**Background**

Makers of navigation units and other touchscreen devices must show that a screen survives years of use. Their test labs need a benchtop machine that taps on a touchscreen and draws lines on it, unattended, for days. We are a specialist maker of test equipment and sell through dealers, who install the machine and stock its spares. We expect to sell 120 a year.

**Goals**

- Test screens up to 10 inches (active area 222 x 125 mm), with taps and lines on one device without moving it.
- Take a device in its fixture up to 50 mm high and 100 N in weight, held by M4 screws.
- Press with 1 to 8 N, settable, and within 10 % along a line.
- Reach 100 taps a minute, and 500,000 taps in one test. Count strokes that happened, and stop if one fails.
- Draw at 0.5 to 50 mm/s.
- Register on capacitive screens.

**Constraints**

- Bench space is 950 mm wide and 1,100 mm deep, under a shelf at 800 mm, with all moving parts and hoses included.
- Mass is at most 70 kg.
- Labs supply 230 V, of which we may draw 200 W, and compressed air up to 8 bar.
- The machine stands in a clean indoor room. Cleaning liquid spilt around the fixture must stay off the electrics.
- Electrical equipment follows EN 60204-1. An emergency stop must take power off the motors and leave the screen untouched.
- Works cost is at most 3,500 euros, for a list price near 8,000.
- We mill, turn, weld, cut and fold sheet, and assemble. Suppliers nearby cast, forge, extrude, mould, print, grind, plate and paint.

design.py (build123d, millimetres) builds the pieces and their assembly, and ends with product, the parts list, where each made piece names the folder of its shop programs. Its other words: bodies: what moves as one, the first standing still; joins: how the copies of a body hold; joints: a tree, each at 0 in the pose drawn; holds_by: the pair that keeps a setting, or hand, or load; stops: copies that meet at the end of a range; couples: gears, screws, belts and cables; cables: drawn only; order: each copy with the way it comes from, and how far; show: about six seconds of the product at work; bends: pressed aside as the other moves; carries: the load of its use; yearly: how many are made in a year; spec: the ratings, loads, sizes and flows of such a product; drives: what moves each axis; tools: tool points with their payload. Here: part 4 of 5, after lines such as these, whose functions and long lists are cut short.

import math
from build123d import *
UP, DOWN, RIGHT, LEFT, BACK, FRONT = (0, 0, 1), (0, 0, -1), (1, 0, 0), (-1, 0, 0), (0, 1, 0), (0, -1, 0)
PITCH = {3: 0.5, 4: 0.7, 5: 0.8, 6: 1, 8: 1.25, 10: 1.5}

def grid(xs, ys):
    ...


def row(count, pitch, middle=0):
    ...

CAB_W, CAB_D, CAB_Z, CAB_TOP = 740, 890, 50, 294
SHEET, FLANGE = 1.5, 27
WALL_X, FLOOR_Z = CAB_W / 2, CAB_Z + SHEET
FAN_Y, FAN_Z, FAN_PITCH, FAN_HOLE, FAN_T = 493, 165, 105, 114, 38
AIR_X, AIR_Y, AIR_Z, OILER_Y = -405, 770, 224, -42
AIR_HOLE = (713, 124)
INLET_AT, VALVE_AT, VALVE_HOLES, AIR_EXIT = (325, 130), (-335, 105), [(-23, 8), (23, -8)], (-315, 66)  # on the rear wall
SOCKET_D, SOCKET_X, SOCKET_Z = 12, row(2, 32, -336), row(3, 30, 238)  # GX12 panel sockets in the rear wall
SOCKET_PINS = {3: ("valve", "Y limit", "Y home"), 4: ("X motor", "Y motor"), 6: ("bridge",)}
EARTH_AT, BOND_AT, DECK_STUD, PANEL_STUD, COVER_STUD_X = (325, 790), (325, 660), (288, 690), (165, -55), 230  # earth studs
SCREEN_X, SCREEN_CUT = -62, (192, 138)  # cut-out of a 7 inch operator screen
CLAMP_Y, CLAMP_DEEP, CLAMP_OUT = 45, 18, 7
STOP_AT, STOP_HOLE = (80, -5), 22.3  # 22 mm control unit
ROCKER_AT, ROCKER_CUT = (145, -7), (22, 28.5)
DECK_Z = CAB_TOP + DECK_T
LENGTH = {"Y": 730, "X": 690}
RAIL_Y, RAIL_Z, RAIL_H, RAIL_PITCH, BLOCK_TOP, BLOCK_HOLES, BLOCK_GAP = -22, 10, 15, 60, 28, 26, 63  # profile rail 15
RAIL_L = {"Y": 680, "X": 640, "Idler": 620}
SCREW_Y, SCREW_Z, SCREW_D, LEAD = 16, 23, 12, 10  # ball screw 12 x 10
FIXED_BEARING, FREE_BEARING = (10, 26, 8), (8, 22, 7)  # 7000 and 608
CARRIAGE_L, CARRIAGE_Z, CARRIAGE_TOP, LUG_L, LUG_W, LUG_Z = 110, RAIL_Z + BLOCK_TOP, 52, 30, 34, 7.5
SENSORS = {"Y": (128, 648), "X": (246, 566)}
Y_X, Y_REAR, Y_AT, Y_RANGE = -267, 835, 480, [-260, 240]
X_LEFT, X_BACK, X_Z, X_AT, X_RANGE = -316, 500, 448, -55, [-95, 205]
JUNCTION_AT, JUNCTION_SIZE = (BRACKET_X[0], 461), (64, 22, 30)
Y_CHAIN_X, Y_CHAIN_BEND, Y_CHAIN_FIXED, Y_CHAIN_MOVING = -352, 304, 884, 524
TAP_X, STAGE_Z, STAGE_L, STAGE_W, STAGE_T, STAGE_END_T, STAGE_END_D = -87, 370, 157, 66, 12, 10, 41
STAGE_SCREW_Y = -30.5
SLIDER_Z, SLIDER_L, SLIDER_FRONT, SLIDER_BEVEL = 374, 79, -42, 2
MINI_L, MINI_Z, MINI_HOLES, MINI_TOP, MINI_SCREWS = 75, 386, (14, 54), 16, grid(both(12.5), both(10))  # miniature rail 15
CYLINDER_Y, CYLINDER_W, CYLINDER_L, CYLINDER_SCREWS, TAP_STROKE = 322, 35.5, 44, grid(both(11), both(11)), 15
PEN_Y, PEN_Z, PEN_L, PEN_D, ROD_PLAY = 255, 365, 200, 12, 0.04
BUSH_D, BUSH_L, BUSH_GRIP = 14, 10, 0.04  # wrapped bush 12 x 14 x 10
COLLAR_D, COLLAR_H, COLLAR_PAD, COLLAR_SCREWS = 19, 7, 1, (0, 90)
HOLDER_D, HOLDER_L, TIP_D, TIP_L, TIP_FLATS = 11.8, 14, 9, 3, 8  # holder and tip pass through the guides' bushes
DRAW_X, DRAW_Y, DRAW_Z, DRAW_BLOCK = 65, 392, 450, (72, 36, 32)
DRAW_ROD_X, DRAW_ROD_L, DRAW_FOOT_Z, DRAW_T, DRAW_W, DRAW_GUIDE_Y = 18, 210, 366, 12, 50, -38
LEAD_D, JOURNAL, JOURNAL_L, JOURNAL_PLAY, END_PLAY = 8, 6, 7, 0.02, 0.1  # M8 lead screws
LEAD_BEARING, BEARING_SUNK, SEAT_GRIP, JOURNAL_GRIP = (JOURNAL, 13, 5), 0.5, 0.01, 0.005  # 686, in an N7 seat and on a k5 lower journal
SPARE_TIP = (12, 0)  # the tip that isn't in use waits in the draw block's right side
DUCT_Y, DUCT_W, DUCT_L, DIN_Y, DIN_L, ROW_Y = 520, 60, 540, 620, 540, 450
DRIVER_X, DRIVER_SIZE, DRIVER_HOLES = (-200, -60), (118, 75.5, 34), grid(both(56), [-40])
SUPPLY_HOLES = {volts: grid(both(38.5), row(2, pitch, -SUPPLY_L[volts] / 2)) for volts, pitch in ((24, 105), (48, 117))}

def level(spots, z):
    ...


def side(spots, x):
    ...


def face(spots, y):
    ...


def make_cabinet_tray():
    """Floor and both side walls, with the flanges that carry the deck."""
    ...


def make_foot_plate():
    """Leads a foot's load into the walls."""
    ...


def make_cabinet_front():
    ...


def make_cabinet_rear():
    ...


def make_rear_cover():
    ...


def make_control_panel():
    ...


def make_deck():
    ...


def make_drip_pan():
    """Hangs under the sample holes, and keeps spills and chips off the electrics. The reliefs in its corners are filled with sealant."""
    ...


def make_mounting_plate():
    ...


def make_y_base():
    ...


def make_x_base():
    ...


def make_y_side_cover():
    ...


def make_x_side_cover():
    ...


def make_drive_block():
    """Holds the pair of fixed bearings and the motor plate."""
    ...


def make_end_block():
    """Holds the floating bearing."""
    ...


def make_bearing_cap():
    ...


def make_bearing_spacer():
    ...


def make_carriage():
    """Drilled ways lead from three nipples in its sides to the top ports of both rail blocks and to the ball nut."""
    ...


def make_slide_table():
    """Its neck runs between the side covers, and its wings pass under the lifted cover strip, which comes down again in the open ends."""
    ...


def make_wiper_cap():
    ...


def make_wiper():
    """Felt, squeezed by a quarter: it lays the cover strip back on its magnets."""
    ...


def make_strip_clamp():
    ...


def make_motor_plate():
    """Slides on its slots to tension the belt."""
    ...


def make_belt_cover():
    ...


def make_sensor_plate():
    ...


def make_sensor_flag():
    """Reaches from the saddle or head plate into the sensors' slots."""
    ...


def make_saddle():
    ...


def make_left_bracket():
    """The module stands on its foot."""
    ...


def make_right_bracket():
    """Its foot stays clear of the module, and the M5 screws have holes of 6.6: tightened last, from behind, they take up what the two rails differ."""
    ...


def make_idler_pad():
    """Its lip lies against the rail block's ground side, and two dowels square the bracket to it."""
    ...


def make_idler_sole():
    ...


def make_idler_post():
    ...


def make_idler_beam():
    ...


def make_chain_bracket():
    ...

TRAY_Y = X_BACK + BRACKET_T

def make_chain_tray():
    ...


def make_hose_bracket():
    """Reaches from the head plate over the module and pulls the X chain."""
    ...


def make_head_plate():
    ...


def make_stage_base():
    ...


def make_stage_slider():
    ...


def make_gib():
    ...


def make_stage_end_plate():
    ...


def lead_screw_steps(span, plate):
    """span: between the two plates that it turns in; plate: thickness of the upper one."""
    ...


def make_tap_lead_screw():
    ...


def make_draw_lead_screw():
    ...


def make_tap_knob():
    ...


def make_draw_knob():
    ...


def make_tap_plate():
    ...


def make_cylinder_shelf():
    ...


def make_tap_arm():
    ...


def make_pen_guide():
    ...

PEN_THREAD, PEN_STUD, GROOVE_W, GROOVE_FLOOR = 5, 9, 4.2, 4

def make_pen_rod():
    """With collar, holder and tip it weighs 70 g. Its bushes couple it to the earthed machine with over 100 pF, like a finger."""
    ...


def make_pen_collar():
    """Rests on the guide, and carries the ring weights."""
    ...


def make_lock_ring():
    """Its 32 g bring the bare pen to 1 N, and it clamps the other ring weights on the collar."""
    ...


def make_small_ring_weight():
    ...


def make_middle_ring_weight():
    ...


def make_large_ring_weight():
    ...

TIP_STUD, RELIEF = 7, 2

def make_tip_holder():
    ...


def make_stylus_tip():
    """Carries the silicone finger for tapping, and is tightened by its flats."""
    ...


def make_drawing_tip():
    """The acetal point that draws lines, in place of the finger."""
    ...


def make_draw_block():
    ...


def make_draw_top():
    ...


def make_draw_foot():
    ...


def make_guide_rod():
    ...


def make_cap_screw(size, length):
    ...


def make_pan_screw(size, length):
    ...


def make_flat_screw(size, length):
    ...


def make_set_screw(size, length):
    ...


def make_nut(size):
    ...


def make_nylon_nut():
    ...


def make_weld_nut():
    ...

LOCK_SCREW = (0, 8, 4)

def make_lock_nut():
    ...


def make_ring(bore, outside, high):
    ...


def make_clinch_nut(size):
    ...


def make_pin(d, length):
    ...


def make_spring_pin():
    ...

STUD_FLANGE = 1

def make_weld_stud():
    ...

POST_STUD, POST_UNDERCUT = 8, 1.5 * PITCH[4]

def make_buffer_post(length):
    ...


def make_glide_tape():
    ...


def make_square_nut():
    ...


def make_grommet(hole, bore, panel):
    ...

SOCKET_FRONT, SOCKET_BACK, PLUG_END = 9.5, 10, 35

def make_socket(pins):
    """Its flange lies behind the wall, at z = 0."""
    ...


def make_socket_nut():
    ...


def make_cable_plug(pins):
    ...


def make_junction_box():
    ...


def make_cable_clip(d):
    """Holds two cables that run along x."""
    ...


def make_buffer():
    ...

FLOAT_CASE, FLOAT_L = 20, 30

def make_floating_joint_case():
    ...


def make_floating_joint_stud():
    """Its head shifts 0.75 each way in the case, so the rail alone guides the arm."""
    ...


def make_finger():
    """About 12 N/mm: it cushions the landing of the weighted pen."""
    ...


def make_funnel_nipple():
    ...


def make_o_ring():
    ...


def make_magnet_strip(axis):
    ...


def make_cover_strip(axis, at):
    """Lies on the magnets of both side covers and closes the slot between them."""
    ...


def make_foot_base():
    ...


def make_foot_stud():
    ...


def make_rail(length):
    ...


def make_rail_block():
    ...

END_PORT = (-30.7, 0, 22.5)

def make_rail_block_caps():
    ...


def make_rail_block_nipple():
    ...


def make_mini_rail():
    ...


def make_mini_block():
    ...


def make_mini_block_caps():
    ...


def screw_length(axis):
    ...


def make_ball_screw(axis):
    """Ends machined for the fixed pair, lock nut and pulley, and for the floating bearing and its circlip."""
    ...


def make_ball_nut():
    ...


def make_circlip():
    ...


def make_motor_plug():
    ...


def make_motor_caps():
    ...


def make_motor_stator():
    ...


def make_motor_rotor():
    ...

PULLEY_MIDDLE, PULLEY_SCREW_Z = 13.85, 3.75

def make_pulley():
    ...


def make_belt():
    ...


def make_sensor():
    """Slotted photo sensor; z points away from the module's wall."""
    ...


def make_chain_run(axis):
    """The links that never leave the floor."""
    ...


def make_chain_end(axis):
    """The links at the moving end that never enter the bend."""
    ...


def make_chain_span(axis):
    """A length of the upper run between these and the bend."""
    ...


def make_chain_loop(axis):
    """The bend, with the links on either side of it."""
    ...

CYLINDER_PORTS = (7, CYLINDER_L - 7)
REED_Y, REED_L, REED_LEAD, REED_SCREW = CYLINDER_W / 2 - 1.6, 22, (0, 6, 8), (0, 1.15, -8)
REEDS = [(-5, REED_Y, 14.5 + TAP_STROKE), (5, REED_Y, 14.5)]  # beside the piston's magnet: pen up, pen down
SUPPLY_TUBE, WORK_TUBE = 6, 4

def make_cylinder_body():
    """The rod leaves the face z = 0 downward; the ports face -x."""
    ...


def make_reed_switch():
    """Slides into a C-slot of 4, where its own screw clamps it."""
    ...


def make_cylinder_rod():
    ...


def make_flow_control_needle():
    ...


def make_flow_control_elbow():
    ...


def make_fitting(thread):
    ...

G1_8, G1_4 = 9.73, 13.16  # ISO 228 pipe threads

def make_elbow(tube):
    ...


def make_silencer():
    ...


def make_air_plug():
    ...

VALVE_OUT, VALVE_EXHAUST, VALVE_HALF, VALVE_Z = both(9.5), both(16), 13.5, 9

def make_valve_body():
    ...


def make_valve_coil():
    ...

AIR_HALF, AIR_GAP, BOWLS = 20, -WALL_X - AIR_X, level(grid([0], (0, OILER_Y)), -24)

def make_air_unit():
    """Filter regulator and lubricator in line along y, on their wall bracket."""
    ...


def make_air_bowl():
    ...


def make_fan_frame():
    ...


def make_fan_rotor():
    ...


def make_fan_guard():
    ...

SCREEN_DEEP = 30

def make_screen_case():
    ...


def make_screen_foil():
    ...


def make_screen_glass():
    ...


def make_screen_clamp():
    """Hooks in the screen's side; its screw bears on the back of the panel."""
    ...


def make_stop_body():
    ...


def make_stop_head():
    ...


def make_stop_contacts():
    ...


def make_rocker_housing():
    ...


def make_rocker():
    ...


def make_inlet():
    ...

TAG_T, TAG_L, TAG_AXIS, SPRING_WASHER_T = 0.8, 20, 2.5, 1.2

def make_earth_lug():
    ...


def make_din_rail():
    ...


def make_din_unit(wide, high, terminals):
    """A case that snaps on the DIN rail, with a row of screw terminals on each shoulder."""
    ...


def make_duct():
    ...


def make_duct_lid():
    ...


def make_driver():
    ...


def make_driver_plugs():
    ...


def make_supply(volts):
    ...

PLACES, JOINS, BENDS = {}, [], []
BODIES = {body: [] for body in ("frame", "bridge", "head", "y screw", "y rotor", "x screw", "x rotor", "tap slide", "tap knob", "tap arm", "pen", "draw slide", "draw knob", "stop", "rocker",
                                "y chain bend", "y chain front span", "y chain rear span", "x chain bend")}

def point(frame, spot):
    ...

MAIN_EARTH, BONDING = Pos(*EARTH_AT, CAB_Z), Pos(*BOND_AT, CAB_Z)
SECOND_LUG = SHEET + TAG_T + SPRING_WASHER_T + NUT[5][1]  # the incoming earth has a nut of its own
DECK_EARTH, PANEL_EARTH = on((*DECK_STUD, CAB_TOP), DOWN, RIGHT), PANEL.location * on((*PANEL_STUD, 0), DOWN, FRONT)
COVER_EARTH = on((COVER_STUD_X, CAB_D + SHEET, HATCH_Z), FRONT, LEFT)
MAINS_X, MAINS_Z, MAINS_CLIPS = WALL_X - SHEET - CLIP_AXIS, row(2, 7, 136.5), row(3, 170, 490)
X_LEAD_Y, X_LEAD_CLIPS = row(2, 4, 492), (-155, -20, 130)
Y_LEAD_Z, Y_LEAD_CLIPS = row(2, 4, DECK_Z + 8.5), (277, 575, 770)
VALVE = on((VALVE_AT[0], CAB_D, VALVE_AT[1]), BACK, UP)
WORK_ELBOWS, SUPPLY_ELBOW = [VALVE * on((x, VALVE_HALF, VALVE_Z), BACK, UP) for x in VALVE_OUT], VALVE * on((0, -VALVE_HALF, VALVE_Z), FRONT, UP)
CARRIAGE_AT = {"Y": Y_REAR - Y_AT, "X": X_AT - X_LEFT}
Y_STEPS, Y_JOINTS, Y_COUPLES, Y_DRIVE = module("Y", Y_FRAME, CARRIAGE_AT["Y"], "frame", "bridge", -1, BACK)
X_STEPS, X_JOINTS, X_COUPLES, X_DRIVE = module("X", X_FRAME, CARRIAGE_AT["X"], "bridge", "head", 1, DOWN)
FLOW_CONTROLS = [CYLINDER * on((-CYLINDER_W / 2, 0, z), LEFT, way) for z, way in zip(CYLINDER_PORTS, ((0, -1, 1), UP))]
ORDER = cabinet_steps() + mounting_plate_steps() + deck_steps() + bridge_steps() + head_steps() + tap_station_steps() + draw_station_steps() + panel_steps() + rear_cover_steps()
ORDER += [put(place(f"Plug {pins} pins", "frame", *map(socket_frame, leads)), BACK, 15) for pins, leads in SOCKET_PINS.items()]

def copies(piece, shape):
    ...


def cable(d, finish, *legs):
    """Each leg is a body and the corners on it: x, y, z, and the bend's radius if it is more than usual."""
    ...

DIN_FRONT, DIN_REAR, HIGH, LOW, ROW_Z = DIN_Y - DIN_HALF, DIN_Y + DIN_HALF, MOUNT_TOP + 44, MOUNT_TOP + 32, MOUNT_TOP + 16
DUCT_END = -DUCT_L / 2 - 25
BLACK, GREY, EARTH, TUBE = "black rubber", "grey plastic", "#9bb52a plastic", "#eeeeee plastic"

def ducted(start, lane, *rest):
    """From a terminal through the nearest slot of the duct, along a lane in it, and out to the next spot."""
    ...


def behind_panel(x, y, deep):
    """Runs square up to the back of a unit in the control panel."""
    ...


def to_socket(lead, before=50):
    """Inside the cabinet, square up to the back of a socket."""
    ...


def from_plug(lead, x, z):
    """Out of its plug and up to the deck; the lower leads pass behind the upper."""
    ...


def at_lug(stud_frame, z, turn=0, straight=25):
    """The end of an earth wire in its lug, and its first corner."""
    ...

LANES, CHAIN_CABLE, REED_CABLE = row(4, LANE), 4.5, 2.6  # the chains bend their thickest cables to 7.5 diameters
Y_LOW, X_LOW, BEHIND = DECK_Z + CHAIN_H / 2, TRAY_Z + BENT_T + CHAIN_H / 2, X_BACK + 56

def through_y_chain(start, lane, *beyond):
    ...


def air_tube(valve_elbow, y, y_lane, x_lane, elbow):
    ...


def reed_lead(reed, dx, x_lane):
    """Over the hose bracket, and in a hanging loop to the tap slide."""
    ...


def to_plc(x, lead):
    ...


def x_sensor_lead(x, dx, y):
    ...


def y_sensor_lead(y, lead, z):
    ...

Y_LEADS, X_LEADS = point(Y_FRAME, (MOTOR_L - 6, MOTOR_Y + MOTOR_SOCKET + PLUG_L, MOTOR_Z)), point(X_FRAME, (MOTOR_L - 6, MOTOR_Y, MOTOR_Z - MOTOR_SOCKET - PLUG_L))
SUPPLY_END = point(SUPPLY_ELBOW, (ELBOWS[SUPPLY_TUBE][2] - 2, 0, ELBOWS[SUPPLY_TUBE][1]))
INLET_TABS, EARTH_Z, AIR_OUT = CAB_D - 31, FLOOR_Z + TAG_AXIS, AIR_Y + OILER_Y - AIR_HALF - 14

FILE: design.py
# Rails. 230 V, 2 A: inlet with a slow 4 A fuse in the live core, rocker, breaker, then the 24 V supply and, through the contactor, the 48 V supply.
#   48 V, 3.3 A: two stepper drivers of 4.2 A peak, each with a four-core cable to its 2.8 A motor. There are no brakes or encoders.
#   The stop button drops the contactor, which cuts both drivers; its second contact opens the valve's common, and the pen lifts.
#   The contactor's auxiliary contact tells the PLC, which moves again only after a reset on the screen and homing.
#   Earth: inlet, cabinet stud, terminal row (with rail and mounting plate), both supplies; deck, panel and rear cover each have a stud and a wire.
#   Motors, sensors and valve plug into six sockets at the rear; the X sensors and the reed switches share one six-core cable from the bridge's junction box.
#   The PLC counts a tap when the pen-down switch answers, stops the test if it doesn't, and traverses between taps only on the pen-up switch.
#   Air, 3 bar: regulator, oiler, 5/2 valve on the outside of the rear wall, two 4 x 2.5 tubes through both chains, flow controls, cylinder.
CABLES = [
    cable(6, BLACK, ["frame", (INLET_AT[0] - 7, INLET_TABS, MAINS_Z[0]), (INLET_AT[0] - 7, 810, MAINS_Z[0]), (MAINS_X, 760, MAINS_Z[0]), (MAINS_X, 270, MAINS_Z[0]),
                     *behind_panel(ROCKER_AT[0], ROCKER_AT[1] - 5, 26)]),  # mains to the rocker
    cable(6, BLACK, ["frame", (210, DIN_REAR, HIGH), (210, 725, HIGH), (MAINS_X, 725, MAINS_Z[1]), (MAINS_X, 270, MAINS_Z[1]), *behind_panel(ROCKER_AT[0], ROCKER_AT[1] + 5, 26)]),  # rocker to breaker
    cable(3, EARTH, ["frame", (INLET_AT[0], INLET_TABS, INLET_AT[1] + 7), (INLET_AT[0], 822, INLET_AT[1] + 7), *at_lug(MAIN_EARTH, SHEET, straight=12)[::-1]]),  # earth to its stud
    cable(3, EARTH, ["frame", *at_lug(MAIN_EARTH, SECOND_LUG, 180), (300, 745, LOW), (20, 745, LOW), (20, DIN_REAR, LOW)]),  # stud to the earth terminal
    cable(3, EARTH, ["frame", *at_lug(BONDING, SHEET, 180), (BOND_AT[0], 230, EARTH_Z), point(PANEL_EARTH, (0, TAG_L + 25, 70)), *at_lug(PANEL_EARTH, STUD_FLANGE)[::-1]]),  # earth of the panel
    cable(3, EARTH, ["frame", *at_lug(BONDING, SHEET + TAG_T, 90, 17), *at_lug(DECK_EARTH, STUD_FLANGE, straight=20)[::-1]]),  # earth of the deck
    cable(3, EARTH, ["frame", *at_lug(BONDING, SHEET + 2 * TAG_T), (290, 715, 170), (COVER_STUD_X, 840, 110), *at_lug(COVER_EARTH, SHEET)[::-1]]),  # earth of the rear cover
    cable(3, EARTH, ducted((20, DIN_FRONT, LOW), 20, (80, ROW_Y, ROW_Z))),  # earth of the 24 V supply

    cable(3, EARTH, ducted((20, DIN_FRONT, HIGH), 16, (200, ROW_Y, ROW_Z))),  # earth of the 48 V supply
    cable(5, BLACK, ducted((220, DIN_FRONT, HIGH), 4, (100, ROW_Y, ROW_Z))),  # breaker to the 24 V supply
    cable(5, BLACK, ducted((200, DIN_FRONT, LOW), 10, (140, DIN_FRONT, LOW))),  # breaker to contactor
    cable(5, BLACK, ducted((120, DIN_FRONT, HIGH), -4, (220, ROW_Y, ROW_Z))),  # contactor to the 48 V supply
    cable(5, "red plastic", ducted((60, ROW_Y, ROW_Z), -8, (0, DIN_FRONT, LOW))),  # 24 V to the terminal row
    cable(5, "red plastic", ducted((-60, DIN_FRONT, LOW), 10, (-120, DIN_FRONT, LOW))),  # 24 V to the PLC
    cable(4, "red plastic", ducted((0, DIN_FRONT, HIGH), 12, (120, DIN_FRONT, LOW))),  # stop loop to the contactor's coil
    cable(3, GREY, ducted((140, DIN_FRONT, HIGH), 8, (-180, DIN_FRONT, HIGH))),  # contactor's auxiliary contact to the PLC
    *[cable(5, "blue plastic", ducted((180, ROW_Y, ROW_Z + dz), lane, (x + 20, ROW_Y, ROW_Z))) for x, lane, dz in zip(DRIVER_X, (-4, -10), (3, -3))],  # 48 V to the drivers
    *[cable(4, GREY, ducted((plc, DIN_FRONT, LOW), 4, (x - 40, ROW_Y, ROW_Z))) for x, plc in zip(DRIVER_X, (-200, -140))],  # step and direction
    cable(5, GREY, ducted((-160, DIN_FRONT, HIGH), 0, (-120, 300, HIGH), *behind_panel(SCREEN_X - 50, -40, SCREEN_DEEP))),  # screen's data
    cable(4, "red plastic", ducted((-40, DIN_FRONT, HIGH), 0, (-80, 300, HIGH), *behind_panel(SCREEN_X, -40, SCREEN_DEEP))),  # screen's 24 V
    cable(5, "red plastic", ducted((-20, DIN_FRONT, HIGH), -2, (40, 300, HIGH), *behind_panel(*STOP_AT, 47))),  # both contacts of the stop button
    cable(3, BLACK, ["frame", (-60, DIN_FRONT, HIGH), (-60, DUCT_Y + 20, HIGH), (DUCT_END, DUCT_Y + 20, HIGH), (DUCT_END, FAN_Y, FAN_Z - 58.5), (SHEET + FAN_T - WALL_X, FAN_Y, FAN_Z - 58.5)]),  # fan
    cable(4, BLACK, ["frame", *to_plc(-245, "valve")]),  # PLC to the sockets
    cable(CHAIN_CABLE, GREY, ["frame", *to_plc(-230, "bridge")]),
    cable(3, BLACK, ["frame", *to_plc(-215, "Y limit")]),
    cable(3, BLACK, ["frame", *to_plc(-200, "Y home")]),
    cable(CHAIN_CABLE, BLACK, ducted((DRIVER_X[0] + 40, ROW_Y, ROW_Z), -6, (DUCT_END, 680, ROW_Z + 8), *to_socket("Y motor", 70))),  # drivers to the sockets
    cable(CHAIN_CABLE, BLACK, ducted((DRIVER_X[1] + 40, ROW_Y, ROW_Z), 2, (DUCT_END - 10, 640, ROW_Z + 16), *to_socket("X motor", 70))),
    cable(4, BLACK, ["frame", *from_plug("valve", *point(VALVE, (55, -24, 0))[::2]), point(VALVE, (55, -24, 2 * VALVE_Z))]),  # valve
    cable(CHAIN_CABLE, BLACK, ["frame", *from_plug("Y motor", Y_LEADS[0] + 25, DECK_Z + 4), (Y_LEADS[0] + 25, Y_REAR, DECK_Z + 4), (Y_LEADS[0] + 25, *Y_LEADS[1:]), Y_LEADS]),  # Y motor
    cable(CHAIN_CABLE, BLACK, *through_y_chain(from_plug("X motor", Y_CHAIN_X + LANES[0], Y_LOW), LANES[0],
                                               (Y_CHAIN_X + LANES[0], BEHIND - 4, 470), (X_LEADS[0], BEHIND - 4, X_LEADS[2]), X_LEADS)),  # X motor
    cable(CHAIN_CABLE, BLACK, *through_y_chain(from_plug("bridge", Y_CHAIN_X + LANES[1], Y_LOW), LANES[1], (Y_CHAIN_X + LANES[1], BEHIND, JUNCTION_AT[1]),
                                               (JUNCTION_AT[0], BEHIND, JUNCTION_AT[1]), (JUNCTION_AT[0], TRAY_Y + JUNCTION_SIZE[1], JUNCTION_AT[1]))),  # junction box
    x_sensor_lead(X_LEFT + SENSORS["X"][0], 12, X_LEAD_Y[1]),
    x_sensor_lead(X_LEFT + SENSORS["X"][1], -12, X_LEAD_Y[0]),
    reed_lead(REEDS[0], -2, LANES[2]),
    reed_lead(REEDS[1], 2, LANES[3]),
    y_sensor_lead(Y_REAR - SENSORS["Y"][0], "Y home", Y_LEAD_Z[1]),
    y_sensor_lead(Y_REAR - SENSORS["Y"][1], "Y limit", Y_LEAD_Z[0]),
    cable(SUPPLY_TUBE, TUBE, ["frame", (AIR_X, AIR_OUT, AIR_Z), (AIR_X, AIR_OUT - 34, AIR_Z), (-WALL_X - 27, *AIR_HOLE), (8 - WALL_X, *AIR_HOLE), (AIR_EXIT[0] - 8, *AIR_HOLE),
                              (AIR_EXIT[0], 820, AIR_EXIT[1]), (AIR_EXIT[0], CAB_D - 8, AIR_EXIT[1]), (AIR_EXIT[0], CAB_D + 60, AIR_EXIT[1], 28), (SUPPLY_END[0], CAB_D + 60, SUPPLY_END[2], 28), SUPPLY_END]),  # oiler to valve, unbroken through the cabinet
    air_tube(WORK_ELBOWS[0], CAB_D + 74, LANES[2], LANES[1], FLOW_CONTROLS[0]),
    air_tube(WORK_ELBOWS[1], CAB_D + 69, LANES[3], LANES[0], FLOW_CONTROLS[1]),
]

# ---------------------------------------------------------------- parts list


def made(material, finish, **more):
    return {"material": material, "finish": finish, **more}


def bought(name, material, finish, grams, **more):
    return {"bought": name, "material": material, "finish": finish, "grams": grams, **more}


def threads(male, size, spots, way, depth, pitch=None):
    """Threads that start at spots and run against way."""
    return [{"male": male, "d": size, "pitch": pitch or PITCH[size], "from": list(spot), "to": [a - depth * b for a, b in zip(spot, way)]} for spot in spots]


def post_threads(length):
    return threads(True, 4, [(0, 0, -POST_UNDERCUT)], UP, POST_STUD - POST_UNDERCUT) + threads(False, 4, [(0, 0, length)], UP, POST_STUD)


def screw_threads(axis):
    return threads(True, SCREW_D, [(0, 0, 0)], DOWN, screw_length(axis), LEAD) + threads(True, 10, [(0, 0, -36)], DOWN, 11, 1)


def lead_thread(span):
    _, lower, upper = lead_screw_steps(span, 0)[1]
    return threads(True, LEAD_D, [(0, 0, lower)], DOWN, upper - lower)


ORIGIN = [(0, 0, 0)]
TIP_THREAD = threads(True, 4, [(0, 0, TIP_STUD)], UP, TIP_STUD - RELIEF)
AL, PROFILE, STEEL, BRASS = "aluminium 6061-T6", "aluminium 6063-T6", "steel DC01", "brass C360"
WHITE, SATIN, ORANGE, GOLD = "#e6e5e1 paint", "#dfe1e2 anodised aluminium", "#e0861c anodised aluminium", "#eda63e anodised aluminium"
RAIL = "profile rail and carriage 15, standard, cut to length, 11.4 kN"
MINI_RAIL = "profile rail and carriage miniature 15, standard, 75 long, 4.61 kN"
MOTOR = "NEMA stepper motor 23, 56 x 76, D shaft 8, 1.9 N m, 2.8 A"
ANGULAR = "angular contact ball bearing 7000, 10 x 26 x 8, sealed and greased, of a matched back-to-back pair (DB) with light preload"
SCREEN = "touch screen 7 inch, 24 V 7 W, with panel clamps"
AIR_UNIT, VALVE_UNIT = "filter regulator and lubricator G1/4 with gauge and bracket, 0.5 to 8 bar", "pneumatic solenoid valve 5/2, G1/8, 24 V DC 3 W"
CYLINDER_UNIT, FLOW = "compact air cylinder 20 x 15, magnetic piston, inside thread M6", "one-way flow control elbow M5, 4 mm tube"
STOP, ROCKER = "mushroom emergency stop for a 22.3 hole, latching, 2 NC, 10 A", "mains rocker switch with lamp, snap-in, two poles, 250 V 16 A"
FLOATING, STRIP = "floating joint M6 for compact cylinders, 0.75 offset, 5 degrees, 300 N", "cover band for linear modules, 65 x 0.15, polished, cut to {} and punched"
FAN, FOOT, DRIVER, DUCT = "axial fan 120 x 120 x 38, 24 V 7 W, 185 m3/h", "levelling foot M10 x 50, base 46", "stepper driver 20 to 50 V, 4.2 A", "slotted wire duct 60 x 60 with lid"
CHAIN = "energy chain 14 x 26, R34, {} links, three separators, two end brackets with tie combs"
REED = "reed switch for a 4 mm C-slot, with clamping screw and side lead, 24 V 40 mA"
STANDARDS = {"Cap screw": "ISO4762", "Pan screw": "ISO7045", "Countersunk screw": "ISO10642", "Set screw": "ISO4026", "Nut": "ISO4032", "Washer": "ISO7089",
             "Clinch nut": "CLINCH", "Standoff": "STANDOFF", "Dowel pin": "ISO2338"}

PIECES = {
    "Cabinet tray": made(STEEL, WHITE),
    "Foot plate": made("mild steel S235", WHITE),
    "Cabinet front": made(STEEL, WHITE),
    "Cabinet rear": made(STEEL, WHITE),
    "Rear cover": made("aluminium 5052-H32", WHITE),
    "Control panel": made("aluminium 5052-H32", "#33377c paint"),
    "Deck": made(AL, WHITE),
    "Drip pan": made("aluminium 5052-H32", "aluminium"),
    "Mounting plate": made("aluminium 5052-H32", "aluminium"),
    "Y base": made(PROFILE, SATIN),
    "X base": made(PROFILE, SATIN),
    "Y side cover": made(PROFILE, SATIN),
    "X side cover": made(PROFILE, SATIN),
    "Drive block": made(AL, SATIN),
    "End block": made(AL, SATIN),
    "Bearing cap": made("steel C45", "blackened steel"),
    "Bearing spacer": made("free-cutting steel 11SMnPb30", "blackened steel"),
    "Carriage": made(AL, "aluminium"),
    "Slide table": made(AL, SATIN),
    "Wiper cap": made(AL, "aluminium"),
    "Wiper": made("felt", "black felt"),
    "Strip clamp": made("stainless steel 304", "stainless steel"),
    "Motor plate": made(AL, SATIN),
    "Belt cover": made("aluminium 5052-H32", "#8b8d8c paint"),
    "Sensor plate": made("stainless steel 304", "grey steel"),
    "Sensor flag": made("stainless steel 304", "stainless steel"),
    "Saddle": made(AL, SATIN),
    "Left bracket": made(AL, SATIN),
    "Right bracket": made(AL, SATIN),
    "Idler pad": made(AL, SATIN),
    "Idler sole": made(AL, SATIN),
    "Idler post": made(AL, SATIN),
    "Idler beam": made(AL, SATIN),
    "Chain bracket": made(STEEL, "zinc steel"),
    "Chain tray": made("aluminium 5052-H32", "aluminium"),
    "Hose bracket": made(STEEL, "zinc steel"),
    "Head plate": made(AL, SATIN),
    "Stage base": made(AL, ORANGE),
    "Stage slider": made(AL, ORANGE, threads=threads(False, LEAD_D, [(0, STAGE_SCREW_Y, SLIDER_L)], UP, 20)),
    "Gib": made(BRASS, "brass"),
    "Stage end plate": made(AL, ORANGE),
    "Tap lead screw": made("stainless steel 304", "stainless steel", threads=lead_thread(STAGE_L)),
    "Tap knob": made(AL, GOLD),
    "Tap plate": made(AL, SATIN),
    "Cylinder shelf": made(AL, SATIN),
    "Tap arm": made(AL, SATIN),
    "Pen guide": made(BRASS, "brass"),
    "Pen rod": made(AL, GOLD, threads=threads(False, PEN_THREAD, ORIGIN, DOWN, PEN_STUD + 3)),
    "Pen collar": made(AL, GOLD),
    "Lock ring": made(BRASS, "brass"),
    "Small ring weight": made(BRASS, "brass"),
    "Middle ring weight": made(BRASS, "brass"),
    "Large ring weight": made(BRASS, "brass"),
    "Tip holder": made(AL, GOLD,
        threads=threads(True, PEN_THREAD, [(0, 0, PEN_STUD)], UP, PEN_STUD - RELIEF) + threads(False, 4, [(0, 0, -HOLDER_L)], DOWN, TIP_STUD + 2)),
    "Stylus tip": made(BRASS, "brass", threads=TIP_THREAD),
    "Drawing tip": made("acetal (POM)", "white plastic", threads=TIP_THREAD),
    "Draw block": made(AL, SATIN,
        threads=threads(False, LEAD_D, [(0, 0, DRAW_BLOCK[2] / 2)], UP, 20) + threads(False, 4, side([SPARE_TIP], DRAW_BLOCK[0] / 2), RIGHT, TIP_STUD + 2)),
    "Draw top": made(AL, SATIN),
    "Draw foot": made(AL, SATIN),
    "Guide rod": made("stainless steel 304", "stainless steel"),
    "Draw lead screw": made("stainless steel 304", "stainless steel", threads=lead_thread(DRAW_ROD_L)),
    "Draw knob": made(AL, "aluminium"),
    "Y rail": bought(RAIL, "bearing steel", "ground steel", 990),
    "X rail": bought(RAIL, "bearing steel", "ground steel", 930),
    "Idler rail": bought(RAIL, "bearing steel", "#6b655e paint", 900),
    "Rail block": bought(RAIL, "bearing steel", "ground steel", 165, threads=threads(False, 4, level(grid(row(2, BLOCK_HOLES), row(2, BLOCK_HOLES)), BLOCK_TOP), UP, 5)),
    "Rail block caps": bought(RAIL, "acetal", "black plastic", 15, threads=threads(False, 4, [END_PORT], LEFT, 4)),
    "Rail block nipple": bought("ball-type grease nipple M4, straight", "brass", "nickel", 0.7, threads=threads(True, 4, ORIGIN, UP, 3)),
    "Grease port ring": {"bought": "ORING 3x1.5"},
    "Funnel nipple": bought("funnel-type grease nipple M4, straight", "steel", "zinc steel", 0.8, threads=threads(True, 4, ORIGIN, UP, 4)),
    "Y cover strip": bought(STRIP.format(LENGTH["Y"]), "stainless spring steel 301", "chrome", 56, flexible=True),
    "X cover strip": bought(STRIP.format(LENGTH["X"]), "stainless spring steel 301", "chrome", 53, flexible=True),
    "Y magnet strip": bought("self-adhesive magnetic tape 3 x 1.5, cut to length", "ferrite in rubber", "black rubber", 11),
    "X magnet strip": bought("self-adhesive magnetic tape 3 x 1.5, cut to length", "ferrite in rubber", "black rubber", 10.5),
    "Tap rail": bought(MINI_RAIL, "bearing steel", "ground steel", 80),
    "Tap block": bought(MINI_RAIL, "bearing steel", "ground steel", 54, threads=threads(False, 3, [(z, x, MINI_TOP) for x, z in MINI_SCREWS], UP, 4)),
    "Tap block caps": bought(MINI_RAIL, "acetal", "black plastic", 5),
    "Y ball screw": bought("ball screw and nut 12 x 10, thread 690 long", "bearing steel", "bright steel", 600, threads=screw_threads("Y")),
    "Y ball nut": bought("ball screw and nut 12 x 10, thread 690 long", "bearing steel", "grey steel", 140,
        threads=threads(False, SCREW_D, [(0, 0, LUG_L)], UP, 40, LEAD)),
    "X ball screw": bought("ball screw and nut 12 x 10, thread 650 long", "bearing steel", "bright steel", 570, threads=screw_threads("X")),
    "X ball nut": bought("ball screw and nut 12 x 10, thread 650 long", "bearing steel", "grey steel", 140,
        threads=threads(False, SCREW_D, [(0, 0, LUG_L)], UP, 40, LEAD)),
    "Fixed bearing inner ring": bought(ANGULAR, "bearing steel", "ground steel", 6),
    "Fixed bearing outer ring": bought(ANGULAR, "bearing steel", "ground steel", 13),
    "Floating bearing inner ring": {"bought": "BEARING 608"},
    "Floating bearing outer ring": {"bought": "BEARING 608"},
    "Lead bearing inner ring": {"bought": "BEARING 686"},
    "Lead bearing outer ring": {"bought": "BEARING 686"},
    "Circlip": bought("shaft circlip DIN 471 8 x 0.8, groove 7.6 x 0.9", "spring steel", "black steel", 0.2, flexible=True),
    "Lock nut": bought("bearing lock nut M10 x 1, for an M3 set screw", "steel", "black steel", 10,
        threads=threads(False, 10, ORIGIN, DOWN, 8, 1) + threads(False, 3, [LOCK_SCREW], BACK, 3)),
    "Buffer post M4x10": bought("male-female hexagon standoff M4 x 10 + 8, 7 across flats, brass", "brass", "brass", 3.6, threads=post_threads(10)),
    "Buffer post M4x40": bought("male-female hexagon standoff M4 x 40 + 8, 7 across flats, brass", "brass", "brass", 14.4, threads=post_threads(40)),
    "Glide tape": bought("self-adhesive felt glide tape, 6 x 0.5, cut to length", "felt", "black felt", 0.1),
    "Spring pin 4x16": bought("slotted spring pin ISO 8752 4 x 16, heavy duty, 11.24 kN", "spring steel", "black steel", 0.9),
    "Buffer": bought("rubber buffer 12 x 25, Shore A 95, M4 stud", "polyurethane on a steel stud", "black rubber", 5, threads=threads(True, 4, ORIGIN, UP, 8)),
    "Motor stator": bought(MOTOR, "laminated steel", "black paint", 620),
    "Motor end caps": bought(MOTOR, "die-cast aluminium", "aluminium", 110),
    "Motor plug": bought("plug housing, 4 poles, keyed, snap-in, 5 A, with crimp contacts", "PA66", "white plastic", 2),
    "Motor rotor": bought(MOTOR, "steel", "bright steel", 320),
    "Pulley": bought("timing pulley HTD 3M, 30 teeth, 9 mm belt, bore 8", "aluminium 6061", "aluminium", 24,
        threads=threads(False, 4, [(10, 0, PULLEY_SCREW_Z)], RIGHT, 6) + threads(False, 4, [(0, 10, PULLEY_SCREW_Z)], BACK, 6)),
    "Belt": bought("timing belt round-tooth 3 mm, 9 wide, endless, 264 long, 88 teeth", "rubber", "black rubber", 5, flexible=True),
    "Photo sensor": bought("slotted photo sensor, 5 mm slot, 24 V 15 mA", "PBT", "black plastic", 6),
    "Square nut M3": bought("square nut DIN 562 M3", "steel", "zinc steel", 0.3, threads=threads(False, 3, ORIGIN, DOWN, 1.8)),
    "Y chain run": bought(CHAIN.format(45), "PA6", "black plastic", 130),
    "Y chain loop": bought(CHAIN.format(45), "PA6", "black plastic", 110),
    "Y chain front span": bought(CHAIN.format(45), "PA6", "black plastic", 18),
    "Y chain rear span": bought(CHAIN.format(45), "PA6", "black plastic", 18),
    "Y chain end": bought(CHAIN.format(45), "PA6", "black plastic", 24),
    "X chain run": bought(CHAIN.format(33), "PA6", "black plastic", 70),
    "X chain loop": bought(CHAIN.format(33), "PA6", "black plastic", 105),
    "X chain end": bought(CHAIN.format(33), "PA6", "black plastic", 42),
    "Junction box": bought("sensor junction box, 4 ways, 24 V, with screw terminals and cable grips", "PA6", "grey plastic", 40),
    "Reed switch": bought(REED, "PBT", "black plastic", 1, threads=threads(False, 2, [(0, 2, REED_SCREW[2])], BACK, 4, 0.4)),
    "Reed switch screw": bought(REED, "steel", "black steel", 0.05, threads=threads(True, 2, ORIGIN, UP, 3, 0.4)),
    "Finger": bought("test finger 8, conductive silicone, Shore A 40", "silicone", "#d9a455 plastic", 0.3),
    "Collar pad": bought("self-adhesive rubber washer 13 x 19 x 1", "rubber", "#d9a455 plastic", 0.2),
    "Collar screw": bought("set screw ISO 4026 M3 x 4 with a nylon locking patch", "steel", "black steel", 0.15, threads=threads(True, 3, ORIGIN, UP, 4)),
    "Guide bush": bought("wrapped composite bush 12 x 14 x 10", "steel, PTFE lined", "grey steel", 3),
    "Floating joint stud": bought(FLOATING, "steel", "zinc steel", 8, threads=threads(True, 6, [(0, 0, FLOAT_L + 8)], UP, 8)),
    "Floating joint case": bought(FLOATING, "steel", "zinc steel", 14, threads=threads(False, 6, ORIGIN, DOWN, 12)),
    "Cylinder body": bought(CYLINDER_UNIT, "aluminium", SATIN, 105,
        threads=threads(False, 5, level(CYLINDER_SCREWS, 0), DOWN, 11) + threads(False, 5, side(grid([0], CYLINDER_PORTS), -CYLINDER_W / 2), LEFT, 4.5)),
    "Cylinder rod": bought(CYLINDER_UNIT, "stainless steel", "stainless steel", 25, threads=threads(False, 6, [(0, 0, -4)], DOWN, 10)),
    "Flow control needle": bought(FLOW, "brass", "nickel", 6, threads=threads(True, 5, ORIGIN, UP, 4)),
    "Flow control elbow": bought(FLOW, "PBT", "black plastic", 3),
    "Valve body": bought(VALVE_UNIT, "aluminium", "aluminium", 60,
        threads=threads(False, G1_8, face(grid(VALVE_OUT, [VALVE_Z]), VALVE_HALF), BACK, 8, 0.907) + threads(False, G1_8, face(grid((0, *VALVE_EXHAUST), [VALVE_Z]), -VALVE_HALF), FRONT, 8, 0.907)),
    "Valve coil": bought(VALVE_UNIT, "PA6", "black plastic", 60),
    "Silencer": bought("sintered silencer G1/8", "brass", "brass", 7, threads=threads(True, G1_8, ORIGIN, UP, 6, 0.907)),
    "Work elbow": bought("push-in elbow G1/8, 4 mm tube, swivelling, 10 bar", "brass", "nickel", 12, threads=threads(True, G1_8, ORIGIN, UP, 6, 0.907)),
    "Supply elbow": bought("push-in elbow G1/8, 6 mm tube, swivelling, 10 bar", "brass", "nickel", 13, threads=threads(True, G1_8, ORIGIN, UP, 6, 0.907)),
    "Oiler fitting": bought("one-touch air fitting, straight, G1/4 to tube 6", "brass", "nickel", 15, threads=threads(True, G1_4, ORIGIN, UP, 7, 1.337)),
    "Air plug": bought("quick coupling plug G1/4", "steel", "nickel", 22, threads=threads(True, G1_4, ORIGIN, UP, 7, 1.337)),
    "Air unit": bought(AIR_UNIT, "die-cast aluminium", "black paint", 420,
        threads=threads(False, G1_4, [(0, AIR_HALF, 0)], BACK, 9, 1.337) + threads(False, G1_4, [(0, OILER_Y - AIR_HALF, 0)], FRONT, 9, 1.337) + threads(False, 30, BOWLS, DOWN, 9, 1.5)),
    "Air bowl": bought(AIR_UNIT, "PC", "clear", 18, threads=threads(True, 30, ORIGIN, DOWN, 8, 1.5)),
    "Regulator ring": bought(AIR_UNIT, "acetal", "#d3202a plastic", 4),
    "Oiler dome": bought(AIR_UNIT, "PC", "clear", 5),
    "Gauge dial": bought(AIR_UNIT, "aluminium", "white paint", 3),
    "Foot base": bought(FOOT, "PA6", "black plastic", 35),
    "Foot stud": bought(FOOT, "zinc steel", "zinc steel", 45, threads=threads(True, 10, [(0, 0, 76)], UP, 47)),
    "Weld nut M10": bought("hexagon weld nut DIN 929 M10", "mild steel S235", "steel", 9, threads=threads(False, 10, ORIGIN, DOWN, 8)),
    "Earth stud": {"bought": "STUD M5x16"},
    "Weld stud": bought("weld stud M5 x 12, ISO 13918 PT, aluminium AlMg3", "aluminium 5052-H32", "aluminium", 0.6, threads=threads(True, 5, [(0, 0, 12)], UP, 10)),
    "Spring washer": bought("spring lock washer M5, DIN 127 B, 5.1 x 9.2 x 1.2", "zinc steel", "zinc steel", 0.4),
    "Nylon nut M4": {"bought": "ISO10511 M4"},
    "Earth lug": bought("ring terminal M5, 1.5 mm2", "copper", "tin", 1),
    "Tube grommet": bought("open grommet, groove 10 x 1.5, bore 7", "rubber", "grey rubber", 0.5),
    **{f"Socket {pins} pins": bought(f"GX aviation connector, 12 mm panel socket, {pins} pins, 125 V, 5 A", "zinc alloy", "nickel", 6,
                                     threads=threads(True, SOCKET_D, ORIGIN, DOWN, SOCKET_FRONT, 1)) for pins in SOCKET_PINS},
    **{f"Plug {pins} pins": bought(f"GX aviation plug GX12-{pins}, with cable clamp, 125 V, 5 A", "zinc alloy", "nickel", 12.5,
                                   threads=threads(False, SOCKET_D, [(0, 0, SOCKET_FRONT)], UP, 5, 1)) for pins in SOCKET_PINS},
    "Socket nut": bought("panel nut M12 x 1, 14 across flats", "brass", "nickel", 1, threads=threads(False, SOCKET_D, ORIGIN, DOWN, 2, 1)),
    "Mains clip": bought("self-adhesive cable clip for two cables of 6", "PA66", "white plastic", 1.5),
    "Lead clip": bought("self-adhesive cable clip for two cables of 3", "PA66", "black plastic", 0.8),
    "Tie mount": bought("self-adhesive cable clip for two cables of 3, natural", "PA66", "white plastic", 0.8),
    "Fan frame": bought(FAN, "PBT-GF30", "black plastic", 180),
    "Fan rotor": bought(FAN, "PBT-GF30", "dark grey plastic", 124),
    "Fan guard": bought("wire fan guard 120", "steel", "chrome", 32),
    "Screen case": bought(SCREEN, "ABS", "#3c3d3e plastic", 480),
    "Screen foil": bought(SCREEN, "PET", "#565b66 plastic", 10),
    "Screen glass": bought(SCREEN, "glass", "#bdbdbd plastic", 110),
    "Screen clamp": bought(SCREEN, "steel", "zinc steel", 6, threads=threads(False, 4, [(CLAMP_OUT, 0, -CLAMP_DEEP)], UP, 4)),
    "Stop button collar": bought(STOP, "PA6", "#e89a1c plastic", 14, threads=threads(True, 22, ORIGIN, UP, 10, 1.5)),
    "Stop button head": bought(STOP, "PA6", "#cf2f34 plastic", 14),
    "Stop button ring nut": bought(STOP, "PA6", "black plastic", 2, threads=threads(False, 22, ORIGIN, DOWN, 6, 1.5)),
    "Stop button contacts": bought(STOP, "PA6", "black plastic", 30),
    "Rocker housing": bought(ROCKER, "PA66", "black plastic", 11),
    "Rocker": bought(ROCKER, "PC", "#e8282c plastic", 4),
    "Mains inlet": bought("IEC appliance inlet C14, 10 A, with slow fuse 4 A, snap-in, 1.5 mm panel", "PA6", "black plastic", 17),
    "DIN rail": bought("DIN rail 35 x 7.5, 540 long", "steel", "zinc steel", 180),
    "PLC": bought("PLC 24 V 10 W, 16 inputs, 16 transistor outputs, two pulse trains", "ABS V0", "#d6d3c8 plastic", 600),
    "Terminal row": bought("DIN rail terminal blocks, 16 ways with earth blocks, 2.5 mm2, 24 A", "PA6 V0", "grey plastic", 150),
    "Contactor": bought("contactor 9 A 230 V, one auxiliary contact, coil 24 V 3 W", "PA6 V0", "dark grey plastic", 330),
    "Breaker": bought("circuit breaker, 2-pole, C6, 230 V", "PA6 V0", "white plastic", 220),
    "Wire duct": bought(DUCT, "PVC", "grey plastic", 170),
    "Duct lid": bought(DUCT, "PVC", "grey plastic", 75),
    "Stepper driver": bought(DRIVER, "aluminium", "black paint", 260),
    "Driver plugs": bought(DRIVER, "PA6", "green plastic", 20),
    "Supply 24 V": bought("switched-mode power supply, 230 V to 24 V, 4.5 A, 108 W", "aluminium", "aluminium", 340,
        threads=threads(False, 3, level(SUPPLY_HOLES[24], 0), DOWN, 3)),
    "Supply 48 V": bought("switched-mode power supply, 230 V to 48 V, 3.3 A, 150 W", "aluminium", "aluminium", 480,
        threads=threads(False, 3, level(SUPPLY_HOLES[48], 0), DOWN, 3)),
}
for piece, entry in PIECES.items():
    if "bought" not in entry:
        entry["folder"] = piece.lower().replace(" ", "_")
for piece in PLACES:
    kind, _, size = piece.rpartition(" ")
    if kind in STANDARDS:
        PIECES[piece] = {"bought": f"{STANDARDS[kind]} {size}", "finish": "black steel" if kind == "Set screw" else "nickel"}

if __name__ == "__main__":
    assembly = Compound(children=[
        *copies("Cabinet tray", make_cabinet_tray()),  # Cabinet tray
        *copies("Foot plate", make_foot_plate()),  # Foot plate
        *copies("Cabinet front", make_cabinet_front()),  # Cabinet front
        *copies("Cabinet rear", make_cabinet_rear()),  # Cabinet rear
        *copies("Rear cover", make_rear_cover()),  # Rear cover
        *copies("Control panel", make_control_panel()),  # Control panel
        *copies("Deck", make_deck()),  # Deck
        *copies("Drip pan", make_drip_pan()),  # Drip pan
        *copies("Mounting plate", make_mounting_plate()),  # Mounting plate
        *copies("Y base", make_y_base()),  # Y base
        *copies("X base", make_x_base()),  # X base
        *copies("Y side cover", make_y_side_cover()),  # Y side cover
        *copies("X side cover", make_x_side_cover()),  # X side cover
        *copies("Drive block", make_drive_block()),  # Drive block
        *copies("End block", make_end_block()),  # End block
        *copies("Bearing cap", make_bearing_cap()),  # Bearing cap
        *copies("Bearing spacer", make_bearing_spacer()),  # Bearing spacer
        *copies("Carriage", make_carriage()),  # Carriage
        *copies("Slide table", make_slide_table()),  # Slide table
        *copies("Wiper cap", make_wiper_cap()),  # Wiper cap
        *copies("Wiper", make_wiper()),  # Wiper
        *copies("Strip clamp", make_strip_clamp()),  # Strip clamp
        *copies("Motor plate", make_motor_plate()),  # Motor plate
        *copies("Belt cover", make_belt_cover()),  # Belt cover
        *copies("Sensor plate", make_sensor_plate()),  # Sensor plate
        *copies("Sensor flag", make_sensor_flag()),  # Sensor flag
        *copies("Saddle", make_saddle()),  # Saddle
        *copies("Left bracket", make_left_bracket()),  # Left bracket
        *copies("Right bracket", make_right_bracket()),  # Right bracket
        *copies("Idler pad", make_idler_pad()),  # Idler pad
        *copies("Idler sole", make_idler_sole()),  # Idler sole
        *copies("Idler post", make_idler_post()),  # Idler post
        *copies("Idler beam", make_idler_beam()),  # Idler beam
        *copies("Chain bracket", make_chain_bracket()),  # Chain bracket
        *copies("Chain tray", make_chain_tray()),  # Chain tray
        *copies("Hose bracket", make_hose_bracket()),  # Hose bracket
        *copies("Head plate", make_head_plate()),  # Head plate
        *copies("Stage base", make_stage_base()),  # Stage base
        *copies("Stage slider", make_stage_slider()),  # Stage slider
        *copies("Gib", make_gib()),  # Gib
        *copies("Stage end plate", make_stage_end_plate()),  # Stage end plate
        *copies("Tap lead screw", make_tap_lead_screw()),  # Tap lead screw
        *copies("Tap knob", make_tap_knob()),  # Tap knob
        *copies("Tap plate", make_tap_plate()),  # Tap plate
        *copies("Cylinder shelf", make_cylinder_shelf()),  # Cylinder shelf
        *copies("Tap arm", make_tap_arm()),  # Tap arm
        *copies("Pen guide", make_pen_guide()),  # Pen guide
        *copies("Pen rod", make_pen_rod()),  # Pen rod
        *copies("Pen collar", make_pen_collar()),  # Pen collar
        *copies("Lock ring", make_lock_ring()),  # Lock ring
        *copies("Small ring weight", make_small_ring_weight()),  # Small ring weight
        *copies("Middle ring weight", make_middle_ring_weight()),  # Middle ring weight
        *copies("Large ring weight", make_large_ring_weight()),  # Large ring weight
        *copies("Tip holder", make_tip_holder()),  # Tip holder
        *copies("Stylus tip", make_stylus_tip()),  # Stylus tip
        *copies("Drawing tip", make_drawing_tip()),  # Drawing tip
        *copies("Draw block", make_draw_block()),  # Draw block
        *copies("Draw top", make_draw_top()),  # Draw top
        *copies("Draw foot", make_draw_foot()),  # Draw foot
        *copies("Guide rod", make_guide_rod()),  # Guide rod
        *copies("Draw lead screw", make_draw_lead_screw()),  # Draw lead screw
        *copies("Draw knob", make_draw_knob()),  # Draw knob
        *copies("Y rail", make_rail(RAIL_L["Y"])),  # Y rail
        *copies("X rail", make_rail(RAIL_L["X"])),  # X rail
        *copies("Idler rail", make_rail(RAIL_L["Idler"])),  # Idler rail
        *copies("Rail block", make_rail_block()),  # Rail block
        *copies("Rail block caps", make_rail_block_caps()),  # Rail block caps
        *copies("Rail block nipple", make_rail_block_nipple()),  # Rail block nipple
        *copies("Grease port ring", make_o_ring()),  # Grease port ring
        *copies("Funnel nipple", make_funnel_nipple()),  # Funnel nipple
        *copies("Y cover strip", make_cover_strip("Y", CARRIAGE_AT["Y"])),  # Y cover strip
        *copies("X cover strip", make_cover_strip("X", CARRIAGE_AT["X"])),  # X cover strip
        *copies("Y magnet strip", make_magnet_strip("Y")),  # Y magnet strip
        *copies("X magnet strip", make_magnet_strip("X")),  # X magnet strip
        *copies("Tap rail", make_mini_rail()),  # Tap rail
        *copies("Tap block", make_mini_block()),  # Tap block
        *copies("Tap block caps", make_mini_block_caps()),  # Tap block caps
        *copies("Y ball screw", make_ball_screw("Y")),  # Y ball screw
        *copies("Y ball nut", make_ball_nut()),  # Y ball nut
        *copies("X ball screw", make_ball_screw("X")),  # X ball screw
        *copies("X ball nut", make_ball_nut()),  # X ball nut
        *copies("Fixed bearing inner ring", make_ring(FIXED_BEARING[0], 15.1, FIXED_BEARING[2])),  # Fixed bearing inner ring
        *copies("Fixed bearing outer ring", make_ring(15.7, *FIXED_BEARING[1:])),  # Fixed bearing outer ring
        *copies("Floating bearing inner ring", make_ring(FREE_BEARING[0], 12.5, FREE_BEARING[2])),  # Floating bearing inner ring
        *copies("Floating bearing outer ring", make_ring(13.1, *FREE_BEARING[1:])),  # Floating bearing outer ring
        *copies("Lead bearing inner ring", make_ring(LEAD_BEARING[0], 8.2, LEAD_BEARING[2])),  # Lead bearing inner ring
        *copies("Lead bearing outer ring", make_ring(8.6, *LEAD_BEARING[1:])),  # Lead bearing outer ring
        *copies("Circlip", make_circlip()),  # Circlip
        *copies("Lock nut", make_lock_nut()),  # Lock nut
        *copies("Buffer post M4x10", make_buffer_post(10)),  # Buffer post M4x10
        *copies("Buffer post M4x40", make_buffer_post(40)),  # Buffer post M4x40
        *copies("Glide tape", make_glide_tape()),  # Glide tape
        *copies("Spring pin 4x16", make_spring_pin()),  # Spring pin 4x16
        *copies("Buffer", make_buffer()),  # Buffer
        *copies("Motor stator", make_motor_stator()),  # Motor stator
        *copies("Motor end caps", make_motor_caps()),  # Motor end caps
        *copies("Motor plug", make_motor_plug()),  # Motor plug
        *copies("Motor rotor", make_motor_rotor()),  # Motor rotor
        *copies("Pulley", make_pulley()),  # Pulley
        *copies("Belt", make_belt()),  # Belt
        *copies("Photo sensor", make_sensor()),  # Photo sensor
        *copies("Square nut M3", make_square_nut()),  # Square nut M3
        *copies("Y chain run", make_chain_run("Y")),  # Y chain run
        *copies("Y chain loop", make_chain_loop("Y")),  # Y chain loop
        *copies("Y chain front span", make_chain_span("Y")),  # Y chain front span
        *copies("Y chain rear span", make_chain_span("Y")),  # Y chain rear span
        *copies("Y chain end", make_chain_end("Y")),  # Y chain end
        *copies("X chain run", make_chain_run("X")),  # X chain run
        *copies("X chain loop", make_chain_loop("X")),  # X chain loop
        *copies("X chain end", make_chain_end("X")),  # X chain end
        *copies("Junction box", make_junction_box()),  # Junction box
        *copies("Reed switch", make_reed_switch()),  # Reed switch
        *copies("Reed switch screw", make_set_screw(2, 3)),  # Reed switch screw
        *copies("Finger", make_finger()),  # Finger
        *copies("Collar pad", make_ring(PEN_D + 1, COLLAR_D, COLLAR_PAD)),  # Collar pad
        *copies("Collar screw", make_set_screw(3, 4)),  # Collar screw
        *copies("Guide bush", make_ring(PEN_D, BUSH_D + BUSH_GRIP, BUSH_L)),  # Guide bush
        *copies("Floating joint stud", make_floating_joint_stud()),  # Floating joint stud
        *copies("Floating joint case", make_floating_joint_case()),  # Floating joint case
        *copies("Cylinder body", make_cylinder_body()),  # Cylinder body

        *copies("Cylinder rod", make_cylinder_rod()),  # Cylinder rod
        *copies("Flow control needle", make_flow_control_needle()),  # Flow control needle
        *copies("Flow control elbow", make_flow_control_elbow()),  # Flow control elbow
        *copies("Valve body", make_valve_body()),  # Valve body
        *copies("Valve coil", make_valve_coil()),  # Valve coil
        *copies("Silencer", make_silencer()),  # Silencer
        *copies("Work elbow", make_elbow(WORK_TUBE)),  # Work elbow
        *copies("Supply elbow", make_elbow(SUPPLY_TUBE)),  # Supply elbow
        *copies("Oiler fitting", make_fitting(G1_4)),  # Oiler fitting
        *copies("Air plug", make_air_plug()),  # Air plug
        *copies("Air unit", make_air_unit()),  # Air unit
        *copies("Air bowl", make_air_bowl()),  # Air bowl
        *copies("Regulator ring", make_ring(26, 34, 8)),  # Regulator ring
        *copies("Oiler dome", make_ring(4, 20, 22)),  # Oiler dome
        *copies("Gauge dial", make_ring(2, 37, 1)),  # Gauge dial
        *copies("Foot base", make_foot_base()),  # Foot base
        *copies("Foot stud", make_foot_stud()),  # Foot stud
        *copies("Weld nut M10", make_weld_nut()),  # Weld nut M10
        *copies("Earth stud", make_pin(5, 16)),  # Earth stud
        *copies("Weld stud", make_weld_stud()),  # Weld stud
        *copies("Spring washer", make_ring(5.1, 9.2, SPRING_WASHER_T)),  # Spring washer
        *copies("Nylon nut M4", make_nylon_nut()),  # Nylon nut M4
        *copies("Earth lug", make_earth_lug()),  # Earth lug
        *copies("Tube grommet", make_grommet(10, 7, SHEET)),  # Tube grommet
        *copies("Socket 3 pins", make_socket(3)),  # Socket 3 pins
        *copies("Socket 4 pins", make_socket(4)),  # Socket 4 pins
        *copies("Socket 6 pins", make_socket(6)),  # Socket 6 pins
        *copies("Plug 3 pins", make_cable_plug(3)),  # Plug 3 pins
        *copies("Plug 4 pins", make_cable_plug(4)),  # Plug 4 pins
        *copies("Plug 6 pins", make_cable_plug(6)),  # Plug 6 pins
        *copies("Socket nut", make_socket_nut()),  # Socket nut
        *copies("Mains clip", make_cable_clip(6)),  # Mains clip
        *copies("Lead clip", make_cable_clip(3)),  # Lead clip
        *copies("Tie mount", make_cable_clip(3)),  # Tie mount
        *copies("Fan frame", make_fan_frame()),  # Fan frame
        *copies("Fan rotor", make_fan_rotor()),  # Fan rotor
        *copies("Fan guard", make_fan_guard()),  # Fan guard
        *copies("Screen case", make_screen_case()),  # Screen case
        *copies("Screen foil", make_screen_foil()),  # Screen foil
        *copies("Screen glass", make_screen_glass()),  # Screen glass
        *copies("Screen clamp", make_screen_clamp()),  # Screen clamp
        *copies("Stop button collar", make_stop_body()),  # Stop button collar
        *copies("Stop button head", make_stop_head()),  # Stop button head
        *copies("Stop button ring nut", make_ring(22, 29, 6)),  # Stop button ring nut
        *copies("Stop button contacts", make_stop_contacts()),  # Stop button contacts
        *copies("Rocker housing", make_rocker_housing()),  # Rocker housing
        *copies("Rocker", make_rocker()),  # Rocker
        *copies("Mains inlet", make_inlet()),  # Mains inlet
        *copies("DIN rail", make_din_rail()),  # DIN rail
        *copies("PLC", make_din_unit(150, 86, 18)),  # PLC
        *copies("Terminal row", make_din_unit(100, 56, 16)),  # Terminal row
        *copies("Contactor", make_din_unit(45, 84, 4)),  # Contactor
        *copies("Breaker", make_din_unit(36, 72, 2)),  # Breaker
        *copies("Wire duct", make_duct()),  # Wire duct
        *copies("Duct lid", make_duct_lid()),  # Duct lid
        *copies("Stepper driver", make_driver()),  # Stepper driver
        *copies("Driver plugs", make_driver_plugs()),  # Driver plugs
        *copies("Supply 24 V", make_supply(24)),  # Supply 24 V
        *copies("Supply 48 V", make_supply(48)),  # Supply 48 V
        *copies("Cap screw M3x10", make_cap_screw(3, 10)),  # Cap screw M3x10
        *copies("Cap screw M3x12", make_cap_screw(3, 12)),  # Cap screw M3x12
        *copies("Cap screw M3x25", make_cap_screw(3, 25)),  # Cap screw M3x25
        *copies("Cap screw M4x10", make_cap_screw(4, 10)),  # Cap screw M4x10
        *copies("Cap screw M4x12", make_cap_screw(4, 12)),  # Cap screw M4x12
        *copies("Cap screw M4x14", make_cap_screw(4, 14)),  # Cap screw M4x14
        *copies("Cap screw M4x16", make_cap_screw(4, 16)),  # Cap screw M4x16
        *copies("Cap screw M4x20", make_cap_screw(4, 20)),  # Cap screw M4x20
        *copies("Cap screw M4x30", make_cap_screw(4, 30)),  # Cap screw M4x30
        *copies("Cap screw M4x40", make_cap_screw(4, 40)),  # Cap screw M4x40
        *copies("Cap screw M4x50", make_cap_screw(4, 50)),  # Cap screw M4x50
        *copies("Cap screw M5x12", make_cap_screw(5, 12)),  # Cap screw M5x12
        *copies("Cap screw M5x16", make_cap_screw(5, 16)),  # Cap screw M5x16
        *copies("Cap screw M6x20", make_cap_screw(6, 20)),  # Cap screw M6x20
        *copies("Clinch nut M3", make_clinch_nut(3)),  # Clinch nut M3
        *copies("Clinch nut M4", make_clinch_nut(4)),  # Clinch nut M4
        *copies("Clinch nut M5", make_clinch_nut(5)),  # Clinch nut M5
        *copies("Countersunk screw M3x8", make_flat_screw(3, 8)),  # Countersunk screw M3x8
        *copies("Countersunk screw M3x12", make_flat_screw(3, 12)),  # Countersunk screw M3x12
        *copies("Countersunk screw M4x8", make_flat_screw(4, 8)),  # Countersunk screw M4x8
        *copies("Countersunk screw M5x12", make_flat_screw(5, 12)),  # Countersunk screw M5x12
        *copies("Dowel pin 4x12", make_pin(4, 12)),  # Dowel pin 4x12
        *copies("Dowel pin 4x16", make_pin(4, 16)),  # Dowel pin 4x16
        *copies("Nut M4", make_nut(4)),  # Nut M4
        *copies("Nut M5", make_nut(5)),  # Nut M5
        *copies("Nut M10", make_nut(10)),  # Nut M10
        *copies("Pan screw M3x5", make_pan_screw(3, 5)),  # Pan screw M3x5
        *copies("Pan screw M3x6", make_pan_screw(3, 6)),  # Pan screw M3x6
        *copies("Pan screw M3x8", make_pan_screw(3, 8)),  # Pan screw M3x8
        *copies("Pan screw M4x8", make_pan_screw(4, 8)),  # Pan screw M4x8
        *copies("Pan screw M4x10", make_pan_screw(4, 10)),  # Pan screw M4x10
        *copies("Pan screw M4x25", make_pan_screw(4, 25)),  # Pan screw M4x25
        *copies("Set screw M3x3", make_set_screw(3, 3)),  # Set screw M3x3
        *copies("Set screw M4x4", make_set_screw(4, 4)),  # Set screw M4x4
        *copies("Set screw M4x6", make_set_screw(4, 6)),  # Set screw M4x6
        *copies("Standoff M4x10", make_ring(4, 7.1, 10)),  # Standoff M4x10
        *copies("Washer M5", make_ring(5.3, 10, 1)),  # Washer M5
    ])

product = {
    "name": "Touchscreen tap and line-drawing life tester",
    "yearly": 120,
    "pieces": PIECES,
    "bodies": BODIES,
    "joins": JOINS,
